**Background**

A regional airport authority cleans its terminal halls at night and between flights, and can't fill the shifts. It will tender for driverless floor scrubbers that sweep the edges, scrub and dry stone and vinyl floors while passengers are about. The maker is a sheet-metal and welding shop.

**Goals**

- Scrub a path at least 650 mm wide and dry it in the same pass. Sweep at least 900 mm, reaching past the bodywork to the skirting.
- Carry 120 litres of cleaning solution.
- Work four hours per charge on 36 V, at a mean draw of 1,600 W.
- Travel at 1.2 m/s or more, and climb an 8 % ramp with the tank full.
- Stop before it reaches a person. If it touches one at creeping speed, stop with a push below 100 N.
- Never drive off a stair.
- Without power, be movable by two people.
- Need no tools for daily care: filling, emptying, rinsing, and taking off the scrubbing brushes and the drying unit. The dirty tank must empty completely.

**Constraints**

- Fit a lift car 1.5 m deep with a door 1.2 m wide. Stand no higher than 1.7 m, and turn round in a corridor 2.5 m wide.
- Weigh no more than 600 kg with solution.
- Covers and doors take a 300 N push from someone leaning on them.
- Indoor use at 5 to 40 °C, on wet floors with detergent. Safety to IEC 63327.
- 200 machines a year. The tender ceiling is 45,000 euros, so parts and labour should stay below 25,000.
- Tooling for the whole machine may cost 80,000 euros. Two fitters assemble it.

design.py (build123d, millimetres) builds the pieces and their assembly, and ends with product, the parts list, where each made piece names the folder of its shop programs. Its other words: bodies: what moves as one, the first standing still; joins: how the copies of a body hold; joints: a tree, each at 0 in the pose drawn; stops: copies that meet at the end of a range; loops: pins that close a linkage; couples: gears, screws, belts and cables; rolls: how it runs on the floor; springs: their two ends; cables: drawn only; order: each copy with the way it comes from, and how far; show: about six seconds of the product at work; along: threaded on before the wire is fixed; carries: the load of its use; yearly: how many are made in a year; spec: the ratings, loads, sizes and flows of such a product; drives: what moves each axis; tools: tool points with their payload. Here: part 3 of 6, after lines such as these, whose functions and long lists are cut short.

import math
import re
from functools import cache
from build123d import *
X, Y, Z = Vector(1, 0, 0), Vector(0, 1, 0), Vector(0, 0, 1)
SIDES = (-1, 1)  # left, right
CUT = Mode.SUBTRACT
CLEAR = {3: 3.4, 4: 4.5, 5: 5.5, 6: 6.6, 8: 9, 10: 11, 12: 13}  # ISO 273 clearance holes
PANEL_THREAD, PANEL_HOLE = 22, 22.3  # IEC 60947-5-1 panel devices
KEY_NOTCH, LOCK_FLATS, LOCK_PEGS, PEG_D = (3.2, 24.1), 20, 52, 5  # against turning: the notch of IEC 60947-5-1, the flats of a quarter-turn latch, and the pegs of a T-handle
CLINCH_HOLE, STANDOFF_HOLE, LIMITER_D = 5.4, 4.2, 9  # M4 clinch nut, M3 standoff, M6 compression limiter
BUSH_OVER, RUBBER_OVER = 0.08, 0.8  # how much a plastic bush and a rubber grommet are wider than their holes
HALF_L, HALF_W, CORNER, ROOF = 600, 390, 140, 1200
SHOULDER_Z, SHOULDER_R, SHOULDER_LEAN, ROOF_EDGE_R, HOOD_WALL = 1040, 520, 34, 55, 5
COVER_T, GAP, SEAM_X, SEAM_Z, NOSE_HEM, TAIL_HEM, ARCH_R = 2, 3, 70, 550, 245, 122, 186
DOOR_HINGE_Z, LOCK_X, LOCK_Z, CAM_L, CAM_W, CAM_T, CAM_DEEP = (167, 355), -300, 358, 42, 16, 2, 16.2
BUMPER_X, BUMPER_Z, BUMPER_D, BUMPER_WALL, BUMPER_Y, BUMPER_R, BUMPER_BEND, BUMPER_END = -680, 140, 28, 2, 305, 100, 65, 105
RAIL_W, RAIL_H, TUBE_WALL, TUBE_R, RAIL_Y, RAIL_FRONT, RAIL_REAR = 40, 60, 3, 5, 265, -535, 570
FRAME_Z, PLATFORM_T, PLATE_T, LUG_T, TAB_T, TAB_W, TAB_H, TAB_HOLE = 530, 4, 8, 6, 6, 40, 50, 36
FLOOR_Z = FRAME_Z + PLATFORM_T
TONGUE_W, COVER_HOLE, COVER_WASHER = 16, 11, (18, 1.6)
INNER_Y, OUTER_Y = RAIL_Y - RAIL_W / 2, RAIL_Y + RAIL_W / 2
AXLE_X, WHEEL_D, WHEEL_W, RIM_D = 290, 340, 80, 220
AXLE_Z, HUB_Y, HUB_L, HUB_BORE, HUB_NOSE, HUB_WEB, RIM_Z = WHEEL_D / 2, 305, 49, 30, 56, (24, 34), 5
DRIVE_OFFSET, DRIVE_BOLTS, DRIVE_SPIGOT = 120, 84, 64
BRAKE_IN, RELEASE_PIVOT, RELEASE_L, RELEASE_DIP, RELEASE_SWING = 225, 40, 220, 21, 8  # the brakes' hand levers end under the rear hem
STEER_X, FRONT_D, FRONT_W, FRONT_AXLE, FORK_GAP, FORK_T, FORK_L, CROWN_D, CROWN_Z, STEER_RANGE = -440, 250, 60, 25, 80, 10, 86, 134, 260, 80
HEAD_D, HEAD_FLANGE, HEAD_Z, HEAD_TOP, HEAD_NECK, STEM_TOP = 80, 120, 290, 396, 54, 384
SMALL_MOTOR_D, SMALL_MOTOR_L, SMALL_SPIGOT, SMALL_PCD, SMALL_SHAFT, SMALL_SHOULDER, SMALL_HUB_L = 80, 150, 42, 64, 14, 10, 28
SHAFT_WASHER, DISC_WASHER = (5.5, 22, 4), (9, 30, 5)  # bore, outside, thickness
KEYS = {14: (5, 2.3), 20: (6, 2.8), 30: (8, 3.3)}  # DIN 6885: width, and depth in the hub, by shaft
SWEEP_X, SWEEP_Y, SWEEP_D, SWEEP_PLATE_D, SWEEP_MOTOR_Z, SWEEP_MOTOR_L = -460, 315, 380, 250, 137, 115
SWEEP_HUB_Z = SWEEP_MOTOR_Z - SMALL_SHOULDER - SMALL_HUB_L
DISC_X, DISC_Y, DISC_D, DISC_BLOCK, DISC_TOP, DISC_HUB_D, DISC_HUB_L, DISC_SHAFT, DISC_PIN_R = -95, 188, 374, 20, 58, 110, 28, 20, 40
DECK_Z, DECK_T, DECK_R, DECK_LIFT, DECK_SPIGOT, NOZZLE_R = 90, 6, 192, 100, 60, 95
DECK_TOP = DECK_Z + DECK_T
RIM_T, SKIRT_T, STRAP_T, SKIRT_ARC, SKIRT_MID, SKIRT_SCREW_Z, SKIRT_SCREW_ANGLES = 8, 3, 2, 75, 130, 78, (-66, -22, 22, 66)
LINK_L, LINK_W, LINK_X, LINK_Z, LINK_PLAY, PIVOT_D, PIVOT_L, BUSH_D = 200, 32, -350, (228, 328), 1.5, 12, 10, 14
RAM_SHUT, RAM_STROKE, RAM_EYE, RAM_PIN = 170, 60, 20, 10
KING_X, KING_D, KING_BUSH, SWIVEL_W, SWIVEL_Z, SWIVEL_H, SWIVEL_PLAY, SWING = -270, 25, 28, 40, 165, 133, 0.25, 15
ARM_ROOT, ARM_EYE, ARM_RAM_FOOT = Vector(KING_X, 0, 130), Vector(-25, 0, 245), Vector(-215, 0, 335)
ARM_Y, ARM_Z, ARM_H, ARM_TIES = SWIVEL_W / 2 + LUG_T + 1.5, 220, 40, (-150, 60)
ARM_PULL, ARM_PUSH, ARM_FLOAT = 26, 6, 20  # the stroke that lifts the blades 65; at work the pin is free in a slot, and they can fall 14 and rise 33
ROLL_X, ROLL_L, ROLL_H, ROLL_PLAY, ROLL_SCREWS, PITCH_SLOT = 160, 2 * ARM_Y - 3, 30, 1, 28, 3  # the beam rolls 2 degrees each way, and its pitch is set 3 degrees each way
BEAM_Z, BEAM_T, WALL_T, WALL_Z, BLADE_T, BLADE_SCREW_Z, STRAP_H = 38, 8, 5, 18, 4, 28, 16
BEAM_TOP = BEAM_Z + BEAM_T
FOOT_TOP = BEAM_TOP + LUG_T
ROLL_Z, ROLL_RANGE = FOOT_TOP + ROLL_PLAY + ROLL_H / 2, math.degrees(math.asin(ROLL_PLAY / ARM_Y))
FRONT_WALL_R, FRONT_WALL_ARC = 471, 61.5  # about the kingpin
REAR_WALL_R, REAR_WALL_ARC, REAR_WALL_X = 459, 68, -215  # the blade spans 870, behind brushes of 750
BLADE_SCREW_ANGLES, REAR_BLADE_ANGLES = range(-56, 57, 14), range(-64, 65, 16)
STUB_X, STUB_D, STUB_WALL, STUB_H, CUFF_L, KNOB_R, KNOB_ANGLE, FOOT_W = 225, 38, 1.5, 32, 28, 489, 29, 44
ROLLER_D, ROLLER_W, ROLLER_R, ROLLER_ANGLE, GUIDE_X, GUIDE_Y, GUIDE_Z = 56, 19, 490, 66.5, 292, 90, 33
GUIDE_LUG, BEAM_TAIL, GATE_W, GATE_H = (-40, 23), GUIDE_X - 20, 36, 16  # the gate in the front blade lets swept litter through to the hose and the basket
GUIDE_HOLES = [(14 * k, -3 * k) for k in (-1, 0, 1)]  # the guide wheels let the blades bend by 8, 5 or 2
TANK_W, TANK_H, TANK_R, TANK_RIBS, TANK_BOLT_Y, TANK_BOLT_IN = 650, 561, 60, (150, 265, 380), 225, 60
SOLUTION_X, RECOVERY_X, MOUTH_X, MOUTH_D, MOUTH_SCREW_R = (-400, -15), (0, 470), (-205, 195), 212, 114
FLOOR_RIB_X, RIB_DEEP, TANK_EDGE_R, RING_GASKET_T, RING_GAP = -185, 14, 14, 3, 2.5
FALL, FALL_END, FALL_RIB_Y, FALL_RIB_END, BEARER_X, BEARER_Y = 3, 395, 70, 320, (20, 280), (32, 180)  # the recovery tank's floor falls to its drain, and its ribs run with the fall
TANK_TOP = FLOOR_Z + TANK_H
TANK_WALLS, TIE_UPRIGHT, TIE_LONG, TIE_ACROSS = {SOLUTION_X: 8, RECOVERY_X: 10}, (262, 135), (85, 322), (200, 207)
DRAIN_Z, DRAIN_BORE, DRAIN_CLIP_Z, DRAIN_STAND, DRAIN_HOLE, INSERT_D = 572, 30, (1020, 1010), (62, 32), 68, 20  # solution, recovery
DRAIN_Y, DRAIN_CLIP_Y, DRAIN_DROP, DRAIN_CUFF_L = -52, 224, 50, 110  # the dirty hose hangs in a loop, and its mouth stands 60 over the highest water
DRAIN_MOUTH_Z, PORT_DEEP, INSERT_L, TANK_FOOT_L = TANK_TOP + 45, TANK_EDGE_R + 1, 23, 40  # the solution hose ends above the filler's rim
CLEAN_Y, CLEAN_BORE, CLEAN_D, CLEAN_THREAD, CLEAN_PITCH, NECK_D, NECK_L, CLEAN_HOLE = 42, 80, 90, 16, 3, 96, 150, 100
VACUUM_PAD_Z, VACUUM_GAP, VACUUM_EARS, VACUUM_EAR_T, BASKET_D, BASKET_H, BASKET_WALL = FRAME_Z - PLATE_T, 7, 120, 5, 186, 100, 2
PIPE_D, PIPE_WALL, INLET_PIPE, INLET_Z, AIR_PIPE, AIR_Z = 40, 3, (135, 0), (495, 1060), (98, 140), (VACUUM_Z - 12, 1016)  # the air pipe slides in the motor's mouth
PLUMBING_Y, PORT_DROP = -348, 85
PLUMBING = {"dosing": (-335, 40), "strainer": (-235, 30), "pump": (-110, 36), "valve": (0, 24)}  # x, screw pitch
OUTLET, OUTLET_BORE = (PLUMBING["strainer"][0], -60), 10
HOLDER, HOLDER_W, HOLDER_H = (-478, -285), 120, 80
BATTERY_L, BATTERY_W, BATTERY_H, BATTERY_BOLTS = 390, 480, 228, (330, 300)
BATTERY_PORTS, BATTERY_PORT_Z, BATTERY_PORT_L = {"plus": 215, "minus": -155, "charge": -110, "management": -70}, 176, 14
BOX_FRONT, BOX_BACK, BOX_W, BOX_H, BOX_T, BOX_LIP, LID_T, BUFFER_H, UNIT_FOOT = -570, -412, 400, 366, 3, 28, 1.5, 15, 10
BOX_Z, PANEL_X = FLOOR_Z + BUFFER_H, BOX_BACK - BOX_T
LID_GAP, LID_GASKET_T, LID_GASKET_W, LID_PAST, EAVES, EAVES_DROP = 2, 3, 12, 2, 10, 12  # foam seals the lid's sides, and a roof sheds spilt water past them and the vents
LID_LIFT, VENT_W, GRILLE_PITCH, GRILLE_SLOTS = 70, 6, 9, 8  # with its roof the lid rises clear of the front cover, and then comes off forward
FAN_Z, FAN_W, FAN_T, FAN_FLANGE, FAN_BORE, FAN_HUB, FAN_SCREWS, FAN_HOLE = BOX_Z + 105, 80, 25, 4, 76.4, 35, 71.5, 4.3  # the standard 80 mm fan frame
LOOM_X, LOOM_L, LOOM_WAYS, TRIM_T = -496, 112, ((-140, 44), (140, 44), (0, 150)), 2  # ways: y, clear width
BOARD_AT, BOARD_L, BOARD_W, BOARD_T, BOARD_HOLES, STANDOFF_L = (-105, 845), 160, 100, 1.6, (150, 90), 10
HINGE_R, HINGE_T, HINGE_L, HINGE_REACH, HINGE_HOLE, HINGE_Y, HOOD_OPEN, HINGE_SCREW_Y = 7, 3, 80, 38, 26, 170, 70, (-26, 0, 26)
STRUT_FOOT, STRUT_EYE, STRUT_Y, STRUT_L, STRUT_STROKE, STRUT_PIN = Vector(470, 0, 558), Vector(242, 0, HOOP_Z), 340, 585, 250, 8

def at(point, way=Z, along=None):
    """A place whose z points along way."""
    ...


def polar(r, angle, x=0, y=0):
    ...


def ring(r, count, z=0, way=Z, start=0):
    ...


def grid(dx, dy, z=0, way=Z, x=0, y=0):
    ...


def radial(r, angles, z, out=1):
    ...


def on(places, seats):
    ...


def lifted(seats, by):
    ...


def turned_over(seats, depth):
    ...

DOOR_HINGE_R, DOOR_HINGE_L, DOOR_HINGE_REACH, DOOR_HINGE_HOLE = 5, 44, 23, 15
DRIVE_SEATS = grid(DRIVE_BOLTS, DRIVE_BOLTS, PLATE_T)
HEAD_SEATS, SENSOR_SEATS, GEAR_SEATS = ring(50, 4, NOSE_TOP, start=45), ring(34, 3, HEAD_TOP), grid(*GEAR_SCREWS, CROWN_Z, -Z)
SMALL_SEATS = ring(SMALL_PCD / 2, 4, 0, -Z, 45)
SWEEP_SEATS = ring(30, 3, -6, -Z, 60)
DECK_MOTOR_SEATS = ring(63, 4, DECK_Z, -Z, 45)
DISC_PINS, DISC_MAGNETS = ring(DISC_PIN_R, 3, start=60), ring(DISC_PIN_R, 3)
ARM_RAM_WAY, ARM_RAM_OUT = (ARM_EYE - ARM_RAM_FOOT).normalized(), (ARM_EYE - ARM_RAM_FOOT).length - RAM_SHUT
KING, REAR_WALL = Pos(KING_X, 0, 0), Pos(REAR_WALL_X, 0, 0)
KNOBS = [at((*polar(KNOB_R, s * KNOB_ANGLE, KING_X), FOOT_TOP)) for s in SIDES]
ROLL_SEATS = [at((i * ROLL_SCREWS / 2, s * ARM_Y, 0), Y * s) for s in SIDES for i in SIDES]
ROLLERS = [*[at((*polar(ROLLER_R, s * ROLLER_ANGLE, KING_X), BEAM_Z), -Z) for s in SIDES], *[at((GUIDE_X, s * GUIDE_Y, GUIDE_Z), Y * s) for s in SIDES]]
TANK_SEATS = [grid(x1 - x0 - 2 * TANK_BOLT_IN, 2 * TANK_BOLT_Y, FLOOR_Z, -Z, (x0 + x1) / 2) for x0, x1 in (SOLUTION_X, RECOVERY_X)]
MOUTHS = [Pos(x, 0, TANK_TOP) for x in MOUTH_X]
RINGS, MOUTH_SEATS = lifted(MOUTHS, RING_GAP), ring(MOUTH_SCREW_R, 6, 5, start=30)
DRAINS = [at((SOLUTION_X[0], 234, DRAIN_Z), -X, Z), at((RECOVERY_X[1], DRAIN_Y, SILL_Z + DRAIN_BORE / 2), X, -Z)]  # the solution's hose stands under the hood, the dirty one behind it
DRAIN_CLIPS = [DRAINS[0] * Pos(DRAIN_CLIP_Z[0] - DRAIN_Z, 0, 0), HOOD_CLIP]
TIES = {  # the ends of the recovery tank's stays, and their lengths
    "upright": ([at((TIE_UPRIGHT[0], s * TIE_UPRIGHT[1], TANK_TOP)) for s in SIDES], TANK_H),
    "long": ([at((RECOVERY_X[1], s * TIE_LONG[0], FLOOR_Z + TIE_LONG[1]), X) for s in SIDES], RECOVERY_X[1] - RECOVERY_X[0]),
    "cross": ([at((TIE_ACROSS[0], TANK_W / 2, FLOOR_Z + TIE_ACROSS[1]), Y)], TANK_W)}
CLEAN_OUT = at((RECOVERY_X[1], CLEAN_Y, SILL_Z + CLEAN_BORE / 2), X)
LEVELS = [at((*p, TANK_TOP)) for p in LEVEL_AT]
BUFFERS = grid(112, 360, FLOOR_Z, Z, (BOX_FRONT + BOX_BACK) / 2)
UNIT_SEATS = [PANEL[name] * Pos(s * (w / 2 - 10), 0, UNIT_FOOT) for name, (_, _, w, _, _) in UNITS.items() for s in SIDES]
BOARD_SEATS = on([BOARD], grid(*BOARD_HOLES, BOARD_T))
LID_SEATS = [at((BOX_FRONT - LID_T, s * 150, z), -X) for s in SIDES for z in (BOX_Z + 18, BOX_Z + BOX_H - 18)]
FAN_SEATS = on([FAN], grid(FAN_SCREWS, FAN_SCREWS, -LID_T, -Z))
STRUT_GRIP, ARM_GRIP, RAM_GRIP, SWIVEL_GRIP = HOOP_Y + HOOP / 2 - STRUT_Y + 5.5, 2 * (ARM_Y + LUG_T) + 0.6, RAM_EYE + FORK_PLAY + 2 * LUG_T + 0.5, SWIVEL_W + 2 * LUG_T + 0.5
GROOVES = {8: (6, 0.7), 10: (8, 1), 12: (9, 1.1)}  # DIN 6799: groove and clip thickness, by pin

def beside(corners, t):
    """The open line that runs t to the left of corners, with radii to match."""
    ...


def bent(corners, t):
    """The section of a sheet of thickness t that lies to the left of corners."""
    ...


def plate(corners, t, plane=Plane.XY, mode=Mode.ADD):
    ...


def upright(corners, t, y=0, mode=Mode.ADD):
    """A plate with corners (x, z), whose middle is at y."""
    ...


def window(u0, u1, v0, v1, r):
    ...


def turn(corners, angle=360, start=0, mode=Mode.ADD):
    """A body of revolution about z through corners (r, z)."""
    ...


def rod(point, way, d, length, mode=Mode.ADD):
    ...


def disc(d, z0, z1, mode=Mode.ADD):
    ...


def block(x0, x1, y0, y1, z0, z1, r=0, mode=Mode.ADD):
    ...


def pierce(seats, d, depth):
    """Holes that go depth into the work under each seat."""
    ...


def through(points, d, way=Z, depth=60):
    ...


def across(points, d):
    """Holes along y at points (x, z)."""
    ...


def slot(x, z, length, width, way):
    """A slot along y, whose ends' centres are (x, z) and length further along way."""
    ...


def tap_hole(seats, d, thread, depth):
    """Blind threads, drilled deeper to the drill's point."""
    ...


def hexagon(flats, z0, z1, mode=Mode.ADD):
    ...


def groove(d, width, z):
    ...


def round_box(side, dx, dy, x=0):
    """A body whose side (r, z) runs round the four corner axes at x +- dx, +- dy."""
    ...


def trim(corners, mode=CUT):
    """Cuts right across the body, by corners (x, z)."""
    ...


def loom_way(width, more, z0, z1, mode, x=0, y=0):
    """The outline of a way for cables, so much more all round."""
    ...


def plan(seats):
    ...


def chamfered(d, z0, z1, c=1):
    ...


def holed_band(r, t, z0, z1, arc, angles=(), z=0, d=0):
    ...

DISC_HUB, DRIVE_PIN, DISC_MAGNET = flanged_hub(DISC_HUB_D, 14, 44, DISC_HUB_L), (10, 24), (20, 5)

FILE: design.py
def make_arm_plate():  # a goose neck over the deck
    x, z, foot, top = ARM_ROOT.X, ARM_ROOT.Z, ROLL_Z - 12, ARM_Z + ARM_H
    front, rear = ROLL_X - ROLL_L / 2, ROLL_X + ROLL_L / 2
    with BuildPart() as arm:
        upright([(x - 33, z - 18, 19), (x + 11, z - 18, 19), (x + 75, ARM_Z, 60), (front - 6, ARM_Z, 25), (front, foot, 4), (rear, foot, 4), (rear - 12, top, 50), (x + 50, top, 50)], LUG_T)
        across([(x, z)], PIVOT_D)
        slot(ARM_EYE.X, ARM_EYE.Z, ARM_FLOAT, RAM_PIN + 0.2, ARM_RAM_WAY)
        across([(ROLL_X - ROLL_SCREWS / 2, ROLL_Z)], CLEAR[8])
        slot(ROLL_X + ROLL_SCREWS / 2, ROLL_Z - PITCH_SLOT / 2, PITCH_SLOT, CLEAR[8], Z)
    return arm.part


ROLL_THREAD = (8, 11, 15)


def make_roll_block():  # its lower edges end the beam's roll
    with BuildPart() as roll:
        Box(ROLL_L, 2 * ARM_Y, ROLL_H)
        through([(0, 0, 0)], BUSH_D, X)
        tap_hole(ROLL_SEATS, *ROLL_THREAD)
    return roll.part


def make_roll_lug():
    with BuildPart() as lug:
        plate([(-20, FOOT_TOP - ROLL_Z), (20, FOOT_TOP - ROLL_Z), (11, 14, 10), (-11, 14, 10)], LUG_T, Plane.YZ.offset(-LUG_T / 2))
        through([(0, 0, 0)], PIVOT_D, X)
    return lug.part


def make_arm_tie():
    with BuildPart() as tie:
        block(-30, 30, -ARM_Y, ARM_Y, -LUG_T / 2, LUG_T / 2)
    return tie.part


def make_arm_foot():  # it stays on the arm with the hose; its slots open to the rear, so a beam that snags pulls out with its knobs
    nose, tail = ROLL_X - ARM_Y - LUG_T - 3, STUB_X + STUB_D / 2 + 9
    with BuildPart() as foot:
        with Locations(KING):
            add(holed_band(KNOB_R - FOOT_W / 2, FOOT_W - 4, 0, LUG_T, KNOB_ANGLE + 3))
        block(nose, tail, -ARM_Y - 4, ARM_Y + 4, 0, LUG_T, 6)
        through([(STUB_X, 0)], STUB_D - 2 * STUB_WALL)
        for x, y in plan(KNOBS):
            block(x - CLEAR[8] / 2, x + FOOT_W, y - CLEAR[8] / 2, y + CLEAR[8] / 2, 0, LUG_T, 4, CUT)
    return foot.part


def make_squeegee_beam():
    front, rear = FRONT_WALL_R - BLADE_T, REAR_WALL_R + WALL_T + BLADE_T
    nose, tail = polar(front, FRONT_WALL_ARC + 1, KING_X), polar(rear, REAR_WALL_ARC + 1, REAR_WALL_X)
    with BuildPart() as beam:
        with BuildSketch():
            with BuildLine():
                ThreePointArc(nose, (KING_X + front, 0), (nose[0], -nose[1]))
                ThreePointArc(tail, (REAR_WALL_X + rear, 0), (tail[0], -tail[1]))
                for s in SIDES:
                    Line((nose[0], s * nose[1]), (tail[0], s * tail[1]))
            make_face()
            for s, roller in zip(SIDES, plan(ROLLERS)):  # ears for the end rollers
                root = Vector(polar(front + 13, s * (FRONT_WALL_ARC - 1), KING_X))
                SlotCenterPoint((root + Vector(roller)) / 2, roller, 22)
        extrude(amount=BEAM_T)
        block(STUB_X, BEAM_TAIL, BEAM_T - GUIDE_Y, GUIDE_Y - BEAM_T, 0, BEAM_T)  # a tail for the guide wheels, which come away with the beam
        for points, d in (([(STUB_X, 0)], STUB_D - 2 * STUB_WALL), (plan(KNOBS), 8), (plan(ROLLERS[:2]), 6)):
            through(points, d)
    return beam.part


def make_front_wall():
    return holed_band(FRONT_WALL_R, WALL_T, WALL_Z, BEAM_Z, FRONT_WALL_ARC, BLADE_SCREW_ANGLES, BLADE_SCREW_Z, 5)


def make_rear_wall():
    return holed_band(REAR_WALL_R, WALL_T, WALL_Z, BEAM_Z, REAR_WALL_ARC, REAR_BLADE_ANGLES, BLADE_SCREW_Z, 5)


def make_front_blade():
    with BuildPart() as blade:
        add(holed_band(FRONT_WALL_R - BLADE_T, BLADE_T, 0, BEAM_Z - 1, FRONT_WALL_ARC, BLADE_SCREW_ANGLES, BLADE_SCREW_Z, CLEAR[5]))
        pierce(radial(FRONT_WALL_R, [s * a for s in SIDES for a in range(12, 53, 8)], 0), 14, 2 * BLADE_T)  # notches that let the water in
        plate(window(-GATE_W / 2, GATE_W / 2, -GATE_H, GATE_H, 6), 3 * BLADE_T, Plane.YZ.offset(FRONT_WALL_R - 2 * BLADE_T), CUT)
    return blade.part


def make_rear_blade():
    return holed_band(REAR_WALL_R + WALL_T, BLADE_T, 0, BEAM_Z - 1, REAR_WALL_ARC, REAR_BLADE_ANGLES, BLADE_SCREW_Z, CLEAR[5])


def make_front_strap():
    return holed_band(FRONT_WALL_R - BLADE_T - STRAP_T, STRAP_T, BLADE_SCREW_Z - STRAP_H / 2, BLADE_SCREW_Z + STRAP_H / 2, FRONT_WALL_ARC, BLADE_SCREW_ANGLES, BLADE_SCREW_Z, CLEAR[5])


def make_rear_strap():
    return holed_band(REAR_WALL_R + WALL_T + BLADE_T, STRAP_T, BLADE_SCREW_Z - STRAP_H / 2, BLADE_SCREW_Z + STRAP_H / 2, REAR_WALL_ARC, REAR_BLADE_ANGLES, BLADE_SCREW_Z, CLEAR[5])


def tube(d, wall, length):
    with BuildPart() as part:
        disc(d, 0, length)
        disc(d - 2 * wall, 0, length, CUT)
    return part.part


def make_ring(bore, d, t):
    return tube(d, (d - bore) / 2, t)


def make_shaft_washer():
    return make_ring(*SHAFT_WASHER)


def make_disc_washer():
    return make_ring(*DISC_WASHER)


def make_suction_stub():
    return tube(STUB_D, STUB_WALL, STUB_H)


def make_guide_lug():
    (front, rear), top = GUIDE_LUG, BEAM_TOP - GUIDE_Z
    with BuildPart() as lug:
        upright([(front, top), (front, -top, 20), (rear, -top, 8), (rear, top, 3)], BEAM_T)
        across(GUIDE_HOLES, 6)
    return lug.part


PINS = {"deck": (RAM_PIN, RAM_GRIP), "swivel": (RAM_PIN, SWIVEL_GRIP), "eye": (RAM_PIN, ARM_GRIP), "root": (PIVOT_D, ARM_GRIP), "strut": (STRUT_PIN, STRUT_GRIP)}


def pin_side(d, grip):
    r, end = d / 2 - 0.03, -grip - GROOVES[d][1] - 3
    return [(r - 1, end), (r, end + 1), (r, 0), (d / 2 + 3, 0), (d / 2 + 3, 3)]


def headed_pin(d, grip):
    side, (bottom, clip) = pin_side(d, grip), GROOVES[d]
    with BuildPart() as pin:
        turn([(0, side[0][1]), *side, (0, side[-1][1])])
        groove(bottom, clip + 0.1, -grip - clip - 0.1)
    return pin.part


def make_actuator_pin():
    return headed_pin(*PINS["deck"])


def make_swivel_pin():
    return headed_pin(*PINS["swivel"])


def make_eye_pin():
    return headed_pin(*PINS["eye"])


def make_root_pin():
    return headed_pin(*PINS["root"])


def make_strut_pin():
    return headed_pin(*PINS["strut"])


# Tanks

RIB = [(-26, 0, 15), (-10, RIB_DEEP, 10), (10, RIB_DEEP, 10), (26, 0, 15)]  # along the wall, into it, radius
RIB_SIDE = [(TANK_R - deep, FLOOR_Z + z + along, r) for z in TANK_RIBS for along, deep, r in RIB]
TANK_SIDE = [(0, FLOOR_Z), (TANK_R, FLOOR_Z, TANK_EDGE_R), *RIB_SIDE, (TANK_R, TANK_TOP, 55), (0, TANK_TOP)]
MOUTH_HOLE = MOUTH_D + 0.6


def floor_height(x):
    """The underside of the recovery tank."""
    return FLOOR_Z + max(FALL_END - x, 0) * math.tan(math.radians(FALL))


def under_floor(points, d):
    return [at((x, y, floor_height(x + d / 2)), -Z) for x, y in points]


TIE_ENDS = [*TIES["upright"][0], *[seat for ends, length in (TIES["long"], TIES["cross"]) for seat in ends + turned_over(ends, length)]]
TOP_HOLES = [[([level], PANEL_HOLE), (lifted(on([mouth], MOUTH_SEATS), -5), 3)] for level, mouth in zip(LEVELS, MOUTHS)]
TANK_HOLES = [  # seats, diameter
    [([*TANK_SEATS[0], DRAIN_CLIPS[0]], INSERT_D), (DRAINS[:1], DRAIN_BORE), *TOP_HOLES[0], ([at((*OUTLET, FLOOR_Z), -Z)], OUTLET_BORE)],
    [(under_floor(plan(TANK_SEATS[1]), INSERT_D), INSERT_D), *TOP_HOLES[1], ([*under_floor([INLET_PIPE, AIR_PIPE, *plan(TIES["upright"][0])], PIPE_D), *TIE_ENDS], PIPE_D)]]
TANK_PORTS = [[], [(DRAINS[1], STUB_D, "drain"), (CLEAN_OUT, CLEAN_D, "clean-out")]]  # sunk through the rounded lower edge, down to the floor


def falling_floor(wall, top):
    """The foot of the recovery tank, up to top. Its ribs end short of the rear wall, so that all water reaches the drain."""
    x0, x1 = RECOVERY_X
    under = beside([(x0 - 20, floor_height(x0 - 20)), (FALL_END, FLOOR_Z, 200), (x1 + 20, FLOOR_Z)], wall)
    flank = beside([(0, RIB_DEEP - 1), *[(along - 4, deep - 1, r) for along, deep, r in RIB[2:]], (36, -1)], wall)[::-1]
    rib = round_box([(0, -20), (flank[0][0], -20), *flank], FALL_RIB_END / 2 + 20, 4, FALL_RIB_END / 2 - 20)
    with BuildPart() as foot:
        block(x0 + wall, x1 - wall, wall - TANK_W / 2, TANK_W / 2 - wall, FRAME_Z, top, TANK_R - wall)
        trim([*under, (x1 + 20, 0), (x0 - 20, 0)])
        fillet(foot.edges().filter_by(lambda e: e.bounding_box().max.Z < top - 1 and e.bounding_box().size.Y < TANK_W - 2 * wall - 1), TANK_EDGE_R - wall)
        with Locations(*[Pos(0, s * FALL_RIB_Y, floor_height(0)) * Rot(0, FALL, 0) for s in SIDES]):
            add(rib, mode=CUT)
        if not wall:  # where the ribs run out at the front
            fillet(foot.edges().filter_by(lambda e: e.bounding_box().max.X < x0 + TANK_EDGE_R and e.center().Z < top - 1 and abs(abs(e.center().Y) - FALL_RIB_Y) < 30), 6)
    return foot.part


@cache
def tank_body(span, wall=0):
    with BuildPart() as body:
        add(round_box(beside(TANK_SIDE, wall), (span[1] - span[0]) / 2 - TANK_R, TANK_W / 2 - TANK_R, sum(span) / 2))
        if span == RECOVERY_X:
            split(bisect_by=Plane.XY.offset(FLOOR_Z + TANK_R))
            add(falling_floor(wall, FLOOR_Z + TANK_R))
        else:
            x = FLOOR_RIB_X
            rib = beside([(x - 40, FLOOR_Z - 1), *[(x + along, FLOOR_Z - 1 + deep, r) for along, deep, r in RIB], (x + 40, FLOOR_Z - 1)], wall)
            trim([*rib, (x + 40, FRAME_Z), (x - 40, FRAME_Z)])
    return body.part


def tank(span, k):
    with BuildPart() as part:
        add(tank_body(span))
        add(tank_body(span, TANK_WALLS[span]), mode=CUT)
        pierce([MOUTHS[k]], MOUTH_HOLE, 2 * TANK_WALLS[span])
        for seats, d in TANK_HOLES[k]:
            pierce(seats, d, TANK_WALLS[span] + 6)
        for seat, d, _ in TANK_PORTS[k]:
            pierce([seat], d, PORT_DEEP)
    return part.part


def make_solution_tank():
    return tank(SOLUTION_X, 0)


def make_recovery_tank():
    return tank(RECOVERY_X, 1)


def make_inlet_pipe():
    return tube(PIPE_D, PIPE_WALL, INLET_Z[1] - INLET_Z[0])


def make_air_pipe():
    return tube(PIPE_D, PIPE_WALL, AIR_Z[1] - AIR_Z[0])


def make_upright_stay():
    return tube(PIPE_D, PIPE_WALL, TIES["upright"][1])


def make_long_stay():
    return tube(PIPE_D, PIPE_WALL, TIES["long"][1])


def make_cross_stay():
    return tube(PIPE_D, PIPE_WALL, TIES["cross"][1])


BASKET_SLOTS, BASKET_SLOT_H = 16, 60
BASKET_OUTSIDE = [(0, -BASKET_H), (BASKET_D / 2 - 4, -BASKET_H, 6), (BASKET_D / 2, 0, 0.5), (BASKET_D / 2 + 6, 0)]


def make_debris_basket():  # hangs in the mouth; the inlet pipe ends inside it
    pipe = Vector(INLET_PIPE[0] - MOUTH_X[1], 0, -BASKET_H)
    with BuildPart() as basket:
        turn(bent(BASKET_OUTSIDE, BASKET_WALL))
        through([pipe], PIPE_D + 2, depth=10)
        sieve = [seat for r in range(18, 79, 12) for seat in ring(r, r // 2, BASKET_WALL - BASKET_H)]
        pierce([seat for seat in sieve if (seat.position - pipe).length > PIPE_D / 2 + 8], 7, 2 * BASKET_WALL)
        for k in range(BASKET_SLOTS):  # the air's way when the floor is covered
            side = Plane(at((*polar(BASKET_D / 2 + 0.5, 360 * k / BASKET_SLOTS), 0), Vector(*polar(-1, 360 * k / BASKET_SLOTS)), Z))
            plate([(-BASKET_SLOT_H, -3), (BASKET_WALL, -4.2), (BASKET_WALL, 4.2), (-BASKET_SLOT_H, 3)], 8, side, CUT)
    return basket.part


PIPE_BORE, VACUUM_SEAL_D, VACUUM_SEAL_T = PIPE_D - 2 * PIPE_WALL, 90, 10


def make_vacuum_seal():
    return make_ring(PIPE_D - 4, VACUUM_SEAL_D, VACUUM_SEAL_T)  # squeezed against the pad, and round the air pipe


def make_ring_gasket():
    with BuildPart() as gasket:
        add(make_ring(MOUTH_HOLE, 2 * MOUTH_SCREW_R + 16, RING_GASKET_T))
        through(plan(MOUTH_SEATS), 3.5)  # tight on the screws
    return gasket.part


# Electronics

def make_electronics_chassis():
    top, r = BOX_Z + BOX_H, 2 * BOX_T
    with BuildPart() as chassis:
        upright(bent([(BOX_FRONT, BOX_Z + BOX_LIP), (BOX_FRONT, BOX_Z, r), (BOX_BACK, BOX_Z, r), (BOX_BACK, top, r), (BOX_FRONT, top, r), (BOX_FRONT, top - BOX_LIP)], BOX_T), BOX_W)
        for y, width in LOOM_WAYS:
            loom_way(width, TRIM_T, BOX_Z, BOX_Z + BOX_T, CUT, LOOM_X, y)
        pierce(lifted(BUFFERS, BUFFER_H + BOX_T), CLEAR[6], 5)
        pierce(UNIT_SEATS, CLINCH_HOLE, UNIT_FOOT + 5)
        pierce(BOARD_SEATS, STANDOFF_HOLE, 20)
        pierce(LID_SEATS, CLINCH_HOLE, 8)
    return chassis.part


LID_Y, LID_Z = BOX_W / 2 + LID_GAP + LID_T, (BOX_Z - LID_PAST, BOX_Z + BOX_H)

def make_electronics_lid():  # its vents face the nose, away from the tank and its hose
    x, back = BOX_FRONT - LID_T, BOX_BACK + LID_PAST
    with BuildPart() as lid:
        plate(bent([(back, LID_Y), (x, LID_Y, 2 * LID_T), (x, -LID_Y, 2 * LID_T), (back, -LID_Y)], LID_T), LID_Z[1] - LID_Z[0], Plane.XY.offset(LID_Z[0]))
        pierce(LID_SEATS, CLEAR[4], 5)
        for _, y, z in (seat.position for seat in LID_SEATS[::2]):  # the lower holes are open, so their screws are only slackened
            block(x - 1, BOX_FRONT + 1, y - CLEAR[4] / 2, y + CLEAR[4] / 2, LID_Z[0], z, mode=CUT)
        pierce(FAN_SEATS, CLEAR[4], 5)
        outlets = [(s * 75, 55, BOX_Z + BOX_H - down) for down in (40, 60, 80) for s in SIDES]  # y, half length, z
        rows = [GRILLE_PITCH * (k - (GRILLE_SLOTS - 1) / 2) for k in range(GRILLE_SLOTS)]
        grille = [(0, round(math.sqrt((FAN_BORE / 2) ** 2 - up ** 2)), FAN_Z + up) for up in rows]
        for y, half, z in outlets + grille:
            plate(window(y - half, y + half, z - VENT_W / 2, z + VENT_W / 2, VENT_W / 2), 10, Plane.YZ.offset(x - 5), CUT)
    return lid.part


def make_lid_gasket():  # the chassis's floor, back and top squeeze it by a third; at the front the lid's own bend is shut
    x0, x1, (z0, z1), w = BOX_FRONT + LID_T, BOX_BACK + LID_PAST, LID_Z, LID_GASKET_W
    with BuildPart() as gasket:
        upright(window(x0, x1, z0, z1, 2), LID_GASKET_T)
        upright(window(x0 - w, x1 - w, z0 + w, z1 - w, 4), LID_GASKET_T, mode=CUT)
    return gasket.part


def make_electronics_roof():  # stitch welded to the lid under its front eave and at its rear corners; it rests on the chassis
    y, top, front = LID_Y + 2 * LID_T, BOX_Z + BOX_H + LID_T, BOX_FRONT - EAVES
    with BuildPart() as roof:
        plate(bent([(y, top - EAVES_DROP), (y, top, 2 * LID_T), (-y, top, 2 * LID_T), (-y, top - EAVES_DROP)], LID_T), BOX_BACK + LID_PAST + 1 - front, Plane.YZ.offset(front))
    return roof.part


def make_controller_board():
    with BuildPart() as board:
        block(-BOARD_L / 2, BOARD_L / 2, -BOARD_W / 2, BOARD_W / 2, 0, BOARD_T)
        through(plan(grid(*BOARD_HOLES)), 3.2)
    return board.part


# Standard parts

SOCKET_HEADS = {3: (5.5, 2.5), 4: (7, 3), 5: (8.5, 4), 6: (10, 5), 8: (13, 6), 10: (16, 8)}  # ISO 4762: head, key
BUTTON_HEADS = {4: (7.6, 2.2, 2.5), 5: (9.5, 2.75, 3), 6: (10.5, 3.3, 4)}  # ISO 7380: head, its height, key
LOCK_NUTS = {4: (7, 3.2, 5), 6: (10, 5.2, 7.2), 8: (13, 6.8, 9.2), 16: (24, 14.8, 19.6)}  # ISO 10511: flats, hexagon, height
THIN_NUTS = {10: (16, 5), 12: (18, 6), PANEL_THREAD: (26, 5)}  # ISO 4035, and the panel nut: flats, height


def shank(d, length):
    turn([(0, 0), (0, -length), (d / 2 - 0.5, -length), (d / 2, 0.5 - length), (d / 2, 0)])


@cache
def make_cap_screw(d, length):
    head, key = SOCKET_HEADS[d]
    with BuildPart() as screw:
        shank(d, length)
        disc(head, 0, d)
        hexagon(key, 0.45 * d, d, CUT)
    return screw.part


@cache
def make_button_screw(d, length):
    head, high, key = BUTTON_HEADS[d]
    with BuildPart() as screw:
        shank(d, length)
        turn([(0, 0), (head / 2, 0), (head / 2, 0.15 * high), (0.38 * head, 0.75 * high), (0.24 * head, high), (0, high)])
        hexagon(key, 0.35 * high, high, CUT)
    return screw.part


def make_cover_screw():  # with its captive washer
    with BuildPart() as screw:
        with Locations((0, 0, COVER_WASHER[1])):
            add(make_button_screw(6, 10))
        disc(COVER_WASHER[0], 0, COVER_WASHER[1])
    return screw.part


def make_tapping_screw():
    with BuildPart() as screw:
        turn([(0, -19), (0.4, -19), (1.95, -15.9), (1.95, 0), (3.7, 0), (3.7, 1.9), (2.45, 3.2), (0, 3.2)])
    return screw.part


def make_thumb_screw():  # DIN 653
    with BuildPart() as screw:
        shank(4, 8)
        turn([(0, 0), *chamfered(16, 0, 3.5, 0.4), (0, 3.5)])
    return screw.part


@cache
def make_thin_nut(d):
    flats, high = THIN_NUTS[d]
    with BuildPart() as nut:
        hexagon(flats, 0, high)
        disc(d, 0, high, CUT)
    return nut.part


@cache
def make_lock_nut(d):
    flats, high, top = LOCK_NUTS[d]
    with BuildPart() as nut:
        hexagon(flats, 0, high)
        disc(0.92 * flats, high, top)
        disc(d, 0, top, CUT)
    return nut.part


def make_open_ring(bore, d, t, gap):
    with BuildPart() as clip:
        add(make_ring(bore, d, t))
        block(0, d, -gap / 2, gap / 2, 0, t, mode=CUT)
    return clip.part


@cache
def make_e_clip(pin):
    bore, t = GROOVES[pin]
    return make_open_ring(bore, 2 * bore + 0.5 * (pin == 12), t, 0.85 * bore)


def make_shoulder_screw(d, length, thread, reach, head, high):
    with BuildPart() as screw:
        shank(thread, reach)
        disc(d - 0.03, 0, length)
        disc(head, length, length + high)
        hexagon(d / 2, length + 0.4 * high, length + high, CUT)
    return screw.part


def make_bush(bore, d, length, flange, t, over=BUSH_OVER):
    with BuildPart() as bush:
        disc(flange, 0, t)
        disc(d + over, t - length, 0)
        disc(bore + 0.06, -length, t, CUT)
    return bush.part


def make_edge_trim(width):
    with BuildPart() as part:
        loom_way(width, TRIM_T + 3, 0, TRIM_T, Mode.ADD)
        loom_way(width, TRIM_T + RUBBER_OVER / 2, -PLATFORM_T, 0, Mode.ADD)
        loom_way(width, 0, -PLATFORM_T, TRIM_T, CUT)
    return part.part


def make_cable_seal(y, width):  # it shuts a way in the chassis's floor, and closes round each cable
    z = BOX_Z + BOX_T
    with BuildPart() as seal:
        add(make_edge_trim(width))
        loom_way(width, 0, 0, TRIM_T, Mode.ADD)
        for point, d in crossings(z):
            if abs(point.X - LOOM_X) < LOOM_L / 2 and abs(point.Y - y) < width / 2:
                through([(point.X - LOOM_X, point.Y - y)], d, depth=PLATFORM_T)
    return seal.part


@cache
def make_clinch_nut():
    with BuildPart() as nut:
        disc(7.9, 0, 2)
        disc(CLINCH_HOLE, -0.9, 0)
        disc(4, -1, 2, CUT)
    return nut.part


def make_solid(d, length, c=0.2):
    with BuildPart() as part:
        turn([(0, 0), *chamfered(d, 0, length, c), (0, length)])
    return part.part


def make_star_knob():  # DIN 6336, 40 across
    with BuildPart() as knob:
        disc(40, 13, 25)
        through([(*polar(24, 360 * k / 7), 0) for k in range(7)], 14)
        disc(18, 0, 13)
        shank(8, 16)
    return knob.part


def make_tube_plug():
    grip = BUMPER_D / 2 - BUMPER_WALL + 0.3
    with BuildPart() as plug:
        turn([(0, -14), (grip, -14), (grip, 0), (BUMPER_D / 2, 0), (BUMPER_D / 2, 5, 4), (0, 5)])
    return plug.part


def hinge_leaf(r, t, length, reach, holes, d, side):
    """The leaf toward +x carries the outer knuckles and the pin, the other one the middle knuckle."""
    third = length / 6
    with BuildPart() as leaf:
        block(*sorted((side * (r + 0.5), side * reach)), -length / 2, length / 2, 0, t, 2)
        for y0, y1 in [(-length / 2, -third - 0.2), (third + 0.2, length / 2)] if side > 0 else [(-third, third)]:
            rod((0, y0, r), Y, 2 * r, y1 - y0)
            block(*sorted((0, side * (r + 3))), y0, y1, 0, t)
        rod((0, -length / 2, r), Y, r + 0.1 * (side < 0), length, Mode.ADD if side > 0 else CUT)
        through([(side * x, y) for x, y in holes], CLEAR[d])
    return leaf.part


def make_door_leaf(side):
    return hinge_leaf(DOOR_HINGE_R, COVER_T, DOOR_HINGE_L, DOOR_HINGE_REACH, [(DOOR_HINGE_HOLE, y) for y in (-12, 12)], 4, side)


def make_hood_leaf(side):
    return hinge_leaf(HINGE_R, HINGE_T, HINGE_L, HINGE_REACH, [(HINGE_HOLE, y) for y in HINGE_SCREW_Y], 6, side)


def make_lock_barrel(pegs=0):
    with BuildPart() as barrel:
        turn([(6.55, -14), (PANEL_THREAD / 2, -14), (PANEL_THREAD / 2, 0), (15, 0), (15, 3), (12, 6), (6.55, 6)])
        for s in SIDES:
            if pegs:
                block(*sorted((s * 8, s * (pegs / 2 + 7))), -9, 9, 0, 3, 6)
                rod((s * pegs / 2, 0, 0), -Z, PEG_D - 0.2, HOOD_WALL)
            else:
                block(-15, 15, *sorted((s * LOCK_FLATS / 2, s * 15)), -14, 0, mode=CUT)
    return barrel.part


def make_lock_cam():
    grip = -COVER_T - TAB_T - 0.5 - CAM_T
    with BuildPart() as cam:
        disc(13, -CAM_DEEP, 6)
        block(-1.2, 1.2, -4, 4, -6, 6, mode=CUT)
        upright(bent([(-8, -CAM_DEEP), (21, -CAM_DEEP, 3), (21, grip, 1), (CAM_L, grip)], CAM_T), CAM_W)
    return cam.part


def make_hood_handle():
    with BuildPart() as handle:
        disc(13, CAM_T - CAM_DEEP, 16)
        block(-32, 32, -7, 7, 16, 28, 6)
        block(-4, 4, -1.2, 1.2, 16, 28, mode=CUT)
    return handle.part


def make_hood_cam():
    with BuildPart() as cam:
        block(-8, CAM_L, -CAM_W / 2, CAM_W / 2, -CAM_DEEP, CAM_T - CAM_DEEP, 3)
    return cam.part


def gas_eye(z, way):
    rod((0, -5, z), Y, 16, 10)
    block(-6, 6, -5, 5, *sorted((z, z + way * 20)))
    through([(0, 0, z)], STRUT_PIN + 0.1, Y)


STRUT_TUBE = STRUT_STROKE + 42


def make_gas_spring_tube():
    with BuildPart() as part:
        disc(18, 20, 20 + STRUT_TUBE)
        disc(8.2, 26, 20 + STRUT_TUBE, CUT)
        gas_eye(0, 1)
    return part.part


def make_gas_spring_rod():
    with BuildPart() as part:
        disc(8, STRUT_STROKE + 28 - STRUT_L, -20)
        gas_eye(0, -1)
    return part.part


# Wheels and brushes

def make_tyre():
    r, z0, z1 = WHEEL_D / 2, RIM_Z, RIM_Z + WHEEL_W
    grooves = [c for z in (z0 + 29, z1 - 29) for c in ((r, z - 3), (r - 5, z - 2), (r - 5, z + 2), (r, z + 3))]
    with BuildPart() as tyre:
        turn([(RIM_D / 2 + 0.05, z0 + 3), (RIM_D / 2 + 16, z0, 30), (r, z0, 20), *grooves, (r, z1, 20), (RIM_D / 2 + 16, z1, 30), (RIM_D / 2 + 0.05, z1 - 3)])
    return tyre.part


def make_hub_cap():
    with BuildPart() as cap:
        turn(bent([(HUB_NOSE / 2 + 2.3, 0), (HUB_NOSE / 2 + 2.3, 39, 10), (0, 39)], 3))
    return cap.part


def wheel_part(half):
    with BuildPart() as wheel:
        turn([*half, *[(r, -z, *c) for r, z, *c in half[::-1]]])
    return wheel.part


FRONT_RIM = 95


def make_front_wheel():
    hub, w = FORK_GAP / 2 - 0.5, FRONT_W / 2 - 2
    return wheel_part([(FRONT_AXLE / 2, hub), (24, hub), (26, 5, 5), (FRONT_RIM - 9, 5, 5), (FRONT_RIM - 5, w), (FRONT_RIM, w)])


def make_front_tyre():
    return wheel_part([(FRONT_RIM, FRONT_W / 2 - 2), (FRONT_D / 2, FRONT_W / 2, 14)])


def make_side_brush_plate():
    r = SWEEP_PLATE_D / 2
    with BuildPart() as part:
        turn([(14, -6), (r - 30, -6), (r - 30, -11), (r, -11), (r, 4, 4), (r - 28, 19, 20), (44, 19), (42, 0), (14, 0)])
        through(plan(SWEEP_SEATS), CLEAR[6])
    return part.part


def make_side_bristles():
    r, root = SWEEP_PLATE_D / 2, SWEEP_HUB_Z - 11
    with BuildPart() as tuft:
        turn([(r - 22, root - 2), (r - 6, root - 2), (SWEEP_D / 2, 0), (SWEEP_D / 2 - 24, 0)], 5.5)
    with BuildPart() as bristles:
        turn([(r - 26, root), (r - 3, root), (r - 3, root - 4), (r - 26, root - 4)])
        with PolarLocations(0, 48):
            add(tuft.part)
    return bristles.part


def make_disc_brush():
    under = DISC_TOP - DISC_BLOCK
    with BuildPart() as brush:
        turn([(25, under), (DISC_D / 2 - 9, under), (DISC_D / 2 - 9, DISC_TOP, 4), (25, DISC_TOP)])
        for r, count, flare in ((DISC_D / 2 - 17, 48, 10), (DISC_D / 2 - 42, 36, 4), (DISC_D / 2 - 67, 30, 0)):
            with BuildSketch(Plane.XY.offset(under)) as root:
                with Locations((r, 0)):
                    Circle(7)
            tuft = extrude(root.sketch, amount=math.hypot(flare, under), dir=(flare, 0, -under), mode=Mode.PRIVATE)
            with PolarLocations(0, count):
                add(tuft)
        pierce(lifted(DISC_PINS, DISC_TOP), DRIVE_PIN[0] + 0.4, 14)
        pierce(ring(NOZZLE_R, 12, DISC_TOP), 16, DISC_BLOCK)  # the water's way to the floor
    return brush.part


def make_roller():
    with BuildPart() as roller:
        turn([(4.05, 0), (9, 0), (10, 2), (ROLLER_D / 2, 2, 4), (ROLLER_D / 2, ROLLER_W - 2, 4), (10, ROLLER_W - 2), (9, ROLLER_W), (4.05, ROLLER_W)])
    return roller.part


# Drives; their gears, bearings and seals are left undrawn

def keyed(d, z0, z1):
    """A shaft's seat with its DIN 6885 key."""
    width, depth = KEYS[d]
    turn([(0, z0), *chamfered(d - 0.02, z0, z1, 0.5), (0, z1)])
    block(0, d / 2 + depth - 0.3, 0.01 - width / 2, width / 2 - 0.01, z0 + 3, z1 - 3)


def make_traction_gearbox():
    with BuildPart() as box:
        block(-72, DRIVE_OFFSET + 72, -72, 72, -70, 0, 60)
        disc(DRIVE_SPIGOT, 0, PLATE_T)
        disc(38.2, -60, PLATE_T, CUT)
        pierce(lifted(DRIVE_SEATS, -PLATE_T), 10, 20)
    return box.part


def make_traction_motor():
    with BuildPart() as motor:
        rod((DRIVE_OFFSET, 0, -200), Z, 108, 130)
        for z in range(-194, -75, 16):  # cooling ribs
            rod((DRIVE_OFFSET, 0, z), Z, 120, 6)
        block(DRIVE_OFFSET - 75, DRIVE_OFFSET - 45, -25, 25, -140, -85, 4)  # terminal box
    return motor.part


def make_traction_brake():
    with BuildPart() as brake:
        disc(102, -20, 25)
        block(RELEASE_PIVOT - 6, 52, -4.1, 4.1, -8, 8, mode=CUT)
        rod((RELEASE_PIVOT, -10.1, 0), Y, 8.1, 20.2, CUT)
    return brake.part


def make_brake_lever():  # pushed toward the middle, it latches with the brake open
    with BuildPart() as lever:
        rod((RELEASE_PIVOT, -10, 0), Y, 8, 20)
        rod((RELEASE_PIVOT, 0, 0), X, 7, RELEASE_L - RELEASE_PIVOT)
        rod((RELEASE_L, 0, 0), -X, 18, 30)
    return lever.part


def make_traction_encoder():
    with BuildPart() as encoder:
        rod((DRIVE_OFFSET, 0, -270), Z, 58, 25)
    return encoder.part


WHEEL_SEAT = HUB_Y - OUTER_Y
WHEEL_THREAD = (WHEEL_SEAT + HUB_L - 1, WHEEL_SEAT + HUB_L + 25)


def make_traction_shaft():
    with BuildPart() as shaft:
        disc(38, -59, WHEEL_SEAT)
        keyed(HUB_BORE, WHEEL_SEAT, WHEEL_THREAD[0])
        disc(16, *WHEEL_THREAD)
    return shaft.part


def make_small_gearmotor(length):
    with BuildPart() as motor:
        turn([(0, 0), (SMALL_MOTOR_D / 2, 0), (SMALL_MOTOR_D / 2, 55), (SMALL_MOTOR_D / 2 - 3, 55), (SMALL_MOTOR_D / 2 - 3, length, 6), (0, length)])
        disc(SMALL_SPIGOT, -3, 0)
        disc(18.2, -3, 40, CUT)
        pierce(SMALL_SEATS, 5, 12)
    return motor.part


SMALL_END = 1 - SMALL_SHOULDER - SMALL_HUB_L


def make_small_shaft():
    with BuildPart() as shaft:
        disc(18, -SMALL_SHOULDER, 39)
        keyed(SMALL_SHAFT, SMALL_END, -SMALL_SHOULDER)
        pierce([at((0, 0, SMALL_END), -Z)], 5, 14)
    return shaft.part


def make_disc_gearbox():
    with BuildPart() as box:
        turn([(0, 0), (75, 0), (75, 16), (66, 18), (64, 70), (0, 70)])
        disc(DECK_SPIGOT, -4, 0)
        disc(26.2, -4, 50, CUT)
        pierce(on([Pos(0, 0, -DECK_Z)], DECK_MOTOR_SEATS), 8, 16)
    return box.part


DISC_MOTOR_TOP, DISC_GLAND, RAM_GLAND = 235, at((74, 0, 160), X), at((-45, 0, 15), -Z)


def make_disc_motor():
    with BuildPart() as motor:
        turn([(0, 70), (58, 70), (58, 190), (62, 190), (62, DISC_MOTOR_TOP, 10), (0, DISC_MOTOR_TOP)])
        rod(DISC_GLAND.position, -X, 22, 30)
    return motor.part


DISC_SEAT = DISC_TOP + DISC_HUB_L - DECK_TOP
DISC_END = DISC_SEAT - DISC_HUB_L + 1


def make_disc_shaft():
    with BuildPart() as shaft:
        disc(26, DISC_SEAT, 49)
        keyed(DISC_SHAFT, DISC_END, DISC_SEAT)
        pierce([at((0, 0, DISC_END), -Z)], 8, 20)
    return shaft.part


def make_actuator_case():
    with BuildPart() as case:
        block(-57, 19, -19, 19, 15, 45, 18)
        rod((0, -RAM_EYE / 2, 0), Y, 22, RAM_EYE)
        block(-11, 11, -RAM_EYE / 2, RAM_EYE / 2, 0, 15)
        disc(33, 45, RAM_SHUT - 18)
        rod((-38, 0, 45), Z, 34, 70)
        disc(RAM_EYE + 0.2, 43, RAM_SHUT, CUT)
        through([(0, 0, 0)], RAM_PIN + 0.1, Y)
    return case.part


def make_actuator_rod():
    with BuildPart() as part:
        turn([(0, 43 - RAM_SHUT), *chamfered(RAM_EYE, 43 - RAM_SHUT, 11), (0, 11)])
        through([(0, 0, 0)], RAM_PIN + 0.1, Y)
    return part.part


def make_angle_sensor():
    with BuildPart() as sensor:
        disc(HEAD_D, 0, 4)
        disc(44, 4, 22)
        through(plan(SENSOR_SEATS), CLEAR[4])
    return sensor.part


# Water and air

def barb(point, way, d=13, length=22):
    rod(point, way, d, length)
    rod(point, way, d - 4, length, CUT)


def hanging(name):
    pierce([at((s * PLUMBING[name][1] / 2, 0, 0), -Z) for s in SIDES], 5, 14)


def make_strainer():
    with BuildPart() as strainer:
        block(-22, 22, -12, 12, 0, 65)
        turn([(0, 65), (25, 65), (25, 102), (22, 102), (20, 160, 12), (0, 160)])
        block(-4, 4, 24, 31, PORT_DROP - 20, PORT_DROP + 20)  # the cock's handle
        for way, d in ((-Y, 13), (X, 13), (-X, 6)):
            barb(Z * PORT_DROP + way * 23, way, d)
        hanging("strainer")
    return strainer.part


def make_pump():
    with BuildPart() as pump:
        disc(56, 0, 65)
        block(-32, 32, -28, 28, 65, 105, 8)
        for s in SIDES:
            barb((s * 32, 0, PORT_DROP), X * s)
        hanging("pump")
    return pump.part


def make_water_valve():
    with BuildPart() as valve:
        block(-20, 20, -18, 18, 0, 65, 4)
        disc(36, 65, 100)
        barb((-16, 0, PORT_DROP), -X)
        barb((0, 0, 100), Z, 9, 20)
        hanging("valve")
    return valve.part


def make_dosing_pump():
    with BuildPart() as pump:
        block(-28, 28, -22, 22, 0, 70, 4)
        disc(42, 70, 96)
        for s in SIDES:
            barb((s * 19, 0, PORT_DROP), X * s, 6, 14)
        hanging("dosing")
    return pump.part


NOZZLE_THREAD, JET_D, JET_L = 14, 2, 4  # the jets hold back 0.9 bar at 2 l/min each, so both brushes get the same


def make_nozzle(tee):
    with BuildPart() as nozzle:
        hexagon(17, 0, 22)
        disc(12, -NOZZLE_THREAD, 0)
        barb((6, 0, 10), X, 9)
        if tee:
            barb((0, 0, 22), Z, 9, 20)
        disc(5, JET_L - NOZZLE_THREAD, 22 if tee else 13, CUT)
        disc(JET_D, -NOZZLE_THREAD, 0, CUT)
        rod((0, 0, 10), X, 5, 10, CUT)
    return nozzle.part


def make_weld_fitting(flange, d, bore):
    with BuildPart() as fitting:
        turn([(bore / 2, 0), (flange / 2, 0), (flange / 2, 3), (d / 2, 3), (d / 2, 21), (d / 2 + 0.7, 21), (d / 2 - 1, 25), (bore / 2, 25)])
    return fitting.part


def make_drain_tail():
    r, bore = STUB_D / 2, DRAIN_BORE / 2
    with BuildPart() as part:
        turn([(bore, -PORT_DEEP), (r, -PORT_DEEP), (r, 21), (r + 0.7, 21), (r - 1, 25), (bore, 25)])
    return part.part


def make_clean_out_socket():
    with BuildPart() as part:
        disc(CLEAN_D, -PORT_DEEP, CLEAN_THREAD + 4)
        disc(CLEAN_BORE, -PORT_DEEP, CLEAN_THREAD + 4, CUT)
    return part.part


def make_clean_out_neck():  # it leads through the covers
    bore, r, out = CLEAN_BORE / 2, CLEAN_D / 2, NECK_D / 2
    with BuildPart() as neck:
        turn([(r, 4), (out, 4), (out, NECK_L - CLEAN_THREAD - 2), (r, NECK_L - CLEAN_THREAD - 2), (r, NECK_L), (bore, NECK_L), (bore, CLEAN_THREAD + 4), (r, CLEAN_THREAD + 4)])
    return neck.part


def make_clean_out_cap():
    r = CLEAN_D / 2
    with BuildPart() as cap:
        turn([(0, 0), (r, 0), (r, -CLEAN_THREAD), (r + 6, -CLEAN_THREAD), (r + 6, 4, 3), (0, 4)])
        block(-36, 36, -5, 5, 4, 16, 4)  # grip
    return cap.part


HOSE_D = 46
HOSE_ENDS = [(DRAIN_MOUTH_Z - DRAIN_Z, 0, DRAIN_STAND[0]), (DRAIN_DROP, 0, HALF_L - RECOVERY_X[1] + DRAIN_STAND[1])]


def make_drain_hose(end):
    with BuildPart() as hose:
        with BuildLine() as path:
            FilletPolyline((0, 0, 4), (0, 0, end[2]), end, radius=35)
        with BuildSketch(Plane.XY.offset(4)):
            Circle(HOSE_D / 2)
            Circle(STUB_D / 2, mode=CUT)
        sweep(path=path.wire())
    return hose.part


def make_drain_plug():
    with BuildPart() as plug:
        turn([(0, -24), (STUB_D / 2 - 1, -24), (STUB_D / 2 + 0.8, -20), (STUB_D / 2 + 0.8, 0), (HOSE_D / 2, 0), (HOSE_D / 2, 8, 3), (0, 8)])
    return plug.part


def make_hose_clamp():
    with BuildPart() as clamp:
        add(make_ring(HOSE_D, HOSE_D + 2, 12))
        rod((-HOSE_D / 2 - 4, -12, 6), Y, 8, 24)
    return clamp.part


def make_hose_holder(stand, screw):
    with BuildPart() as holder:
        block(-10, 10, -HOSE_D / 2 - 3, HOSE_D / 2 + 3, 0, stand + 11)
        through([(0, 0, stand)], HOSE_D, X)
        block(-10, 10, -20.5, 20.5, stand, stand + 11, mode=CUT)
        disc(CLEAR[screw], 0, stand, CUT)
        disc(15, PLATFORM_T, stand, CUT)
    return holder.part


def make_tank_insert(length):
    with BuildPart() as insert:
        disc(INSERT_D, -length, 0)
        disc(8, -18, 0, CUT)
    return insert.part


LID_BORE = 200


def make_lid_ring():
    r = LID_BORE / 2
    with BuildPart() as part:
        turn([(BASKET_D / 2 + 1, -6), (MOUTH_D / 2, -6), (MOUTH_D / 2, 0), (MOUTH_SCREW_R + 7, 0), (MOUTH_SCREW_R + 7, 5), (r + 6, 5), (r + 6, 26), (r, 26), (r, 0), (BASKET_D / 2 + 1, 0)])
        through(plan(MOUTH_SEATS), CLEAR[4])
    return part.part


def make_tank_lid(vented):
    r = LID_BORE / 2
    with BuildPart() as lid:
        turn([(0, 8), (r, 8), (r, 26), (r + 8, 26), (r + 8, 31, 2), (0, 31)])
        block(-70, 70, -8, 8, 31, 45, 6)  # grip
        if vented:
            rod((0, 45, 31), Z, 24, 9)  # air valve
    return lid.part


FLOAT_X, FLOAT_D, FLOAT_FALL = 62, 50, 60


def make_float_cage():  # the ball rises against the mouth over it
    with BuildPart() as cage:
        block(-26, FLOAT_X + 31, -31, 31, 0, 40, 25)
        block(-22, FLOAT_X + 27, -27, 27, 4, 36, 22, CUT)
        disc(PIPE_D + 8, -25, 0)
        disc(PIPE_D, -25, 0, CUT)
        rod((FLOAT_X, 0, -FLOAT_FALL - 48), Z, FLOAT_D + 8, FLOAT_FALL + 48)
        rod((FLOAT_X, 0, -FLOAT_FALL - 45), Z, FLOAT_D + 1, FLOAT_FALL + 45, CUT)
        through([(0, 0, 0), (FLOAT_X, 0, 0)], 30, depth=5)
        with Locations(Pos(FLOAT_X, 0, -56) * Rot(0, 0, 45), Pos(FLOAT_X, 0, -56) * Rot(0, 0, -45)):
            Box(FLOAT_D + 14, 16, 84, mode=CUT)
    return cage.part


def make_float_ball():
    with BuildPart() as ball:
        Sphere(FLOAT_D / 2)
    return ball.part


def make_vacuum_motor():
    with BuildPart() as motor:
        turn([(0, -170), (46, -170, 8), (46, -72), (72, -72, 6), (72, 0, 4), (0, 0)])
        for k in range(4):
            plate([(*polar(r, 45 + 90 * k + a), *c) for r, a, *c in ((60, -12), (96, -6, 5), (96, 6, 5), (60, 12))], VACUUM_EAR_T, Plane.XY.offset(-VACUUM_EAR_T))
        rod((0, 0, -38), -X, 40, 110)
        rod((0, 0, -38), -X, PIPE_BORE - 2, 110, CUT)
        disc(PIPE_BORE, -55, 0, CUT)
        disc(PIPE_D + 2, -16, 0, CUT)
        through(plan(grid(VACUUM_EARS, VACUUM_EARS)), 8.4, depth=8)
    return motor.part


def make_exhaust_filter():
    with BuildPart() as foam:
        disc(60, 0, 70)
        disc(38.5, 0, 25, CUT)
    return foam.part


def make_canister():
    w = HOLDER_W / 2 - TUBE_WALL - 0.5
    with BuildPart() as canister:
        block(-w, w, -w, w, 0, 230, 16)
        fillet(canister.edges().group_by(Axis.Z)[-1], 14)
        disc(44, 230, 255)
        barb((0, 0, 255), Z, 6, 14)
    return canister.part


# Electrics

def make_battery():
    l, w = BATTERY_L / 2, BATTERY_W / 2
    with BuildPart() as battery:
        block(-l, l, -w, w, 0, BATTERY_H, 8)
        for s in SIDES:
            block(-60, 60, s * 170 - 18, s * 170 + 18, BATTERY_H - 25, BATTERY_H, 10, CUT)  # hand holds
        for y in BATTERY_PORTS.values():
            rod((-l, y, BATTERY_PORT_Z), -X, 24, BATTERY_PORT_L)
        pierce(grid(*BATTERY_BOLTS, 0, -Z), 8, 16)
    return battery.part
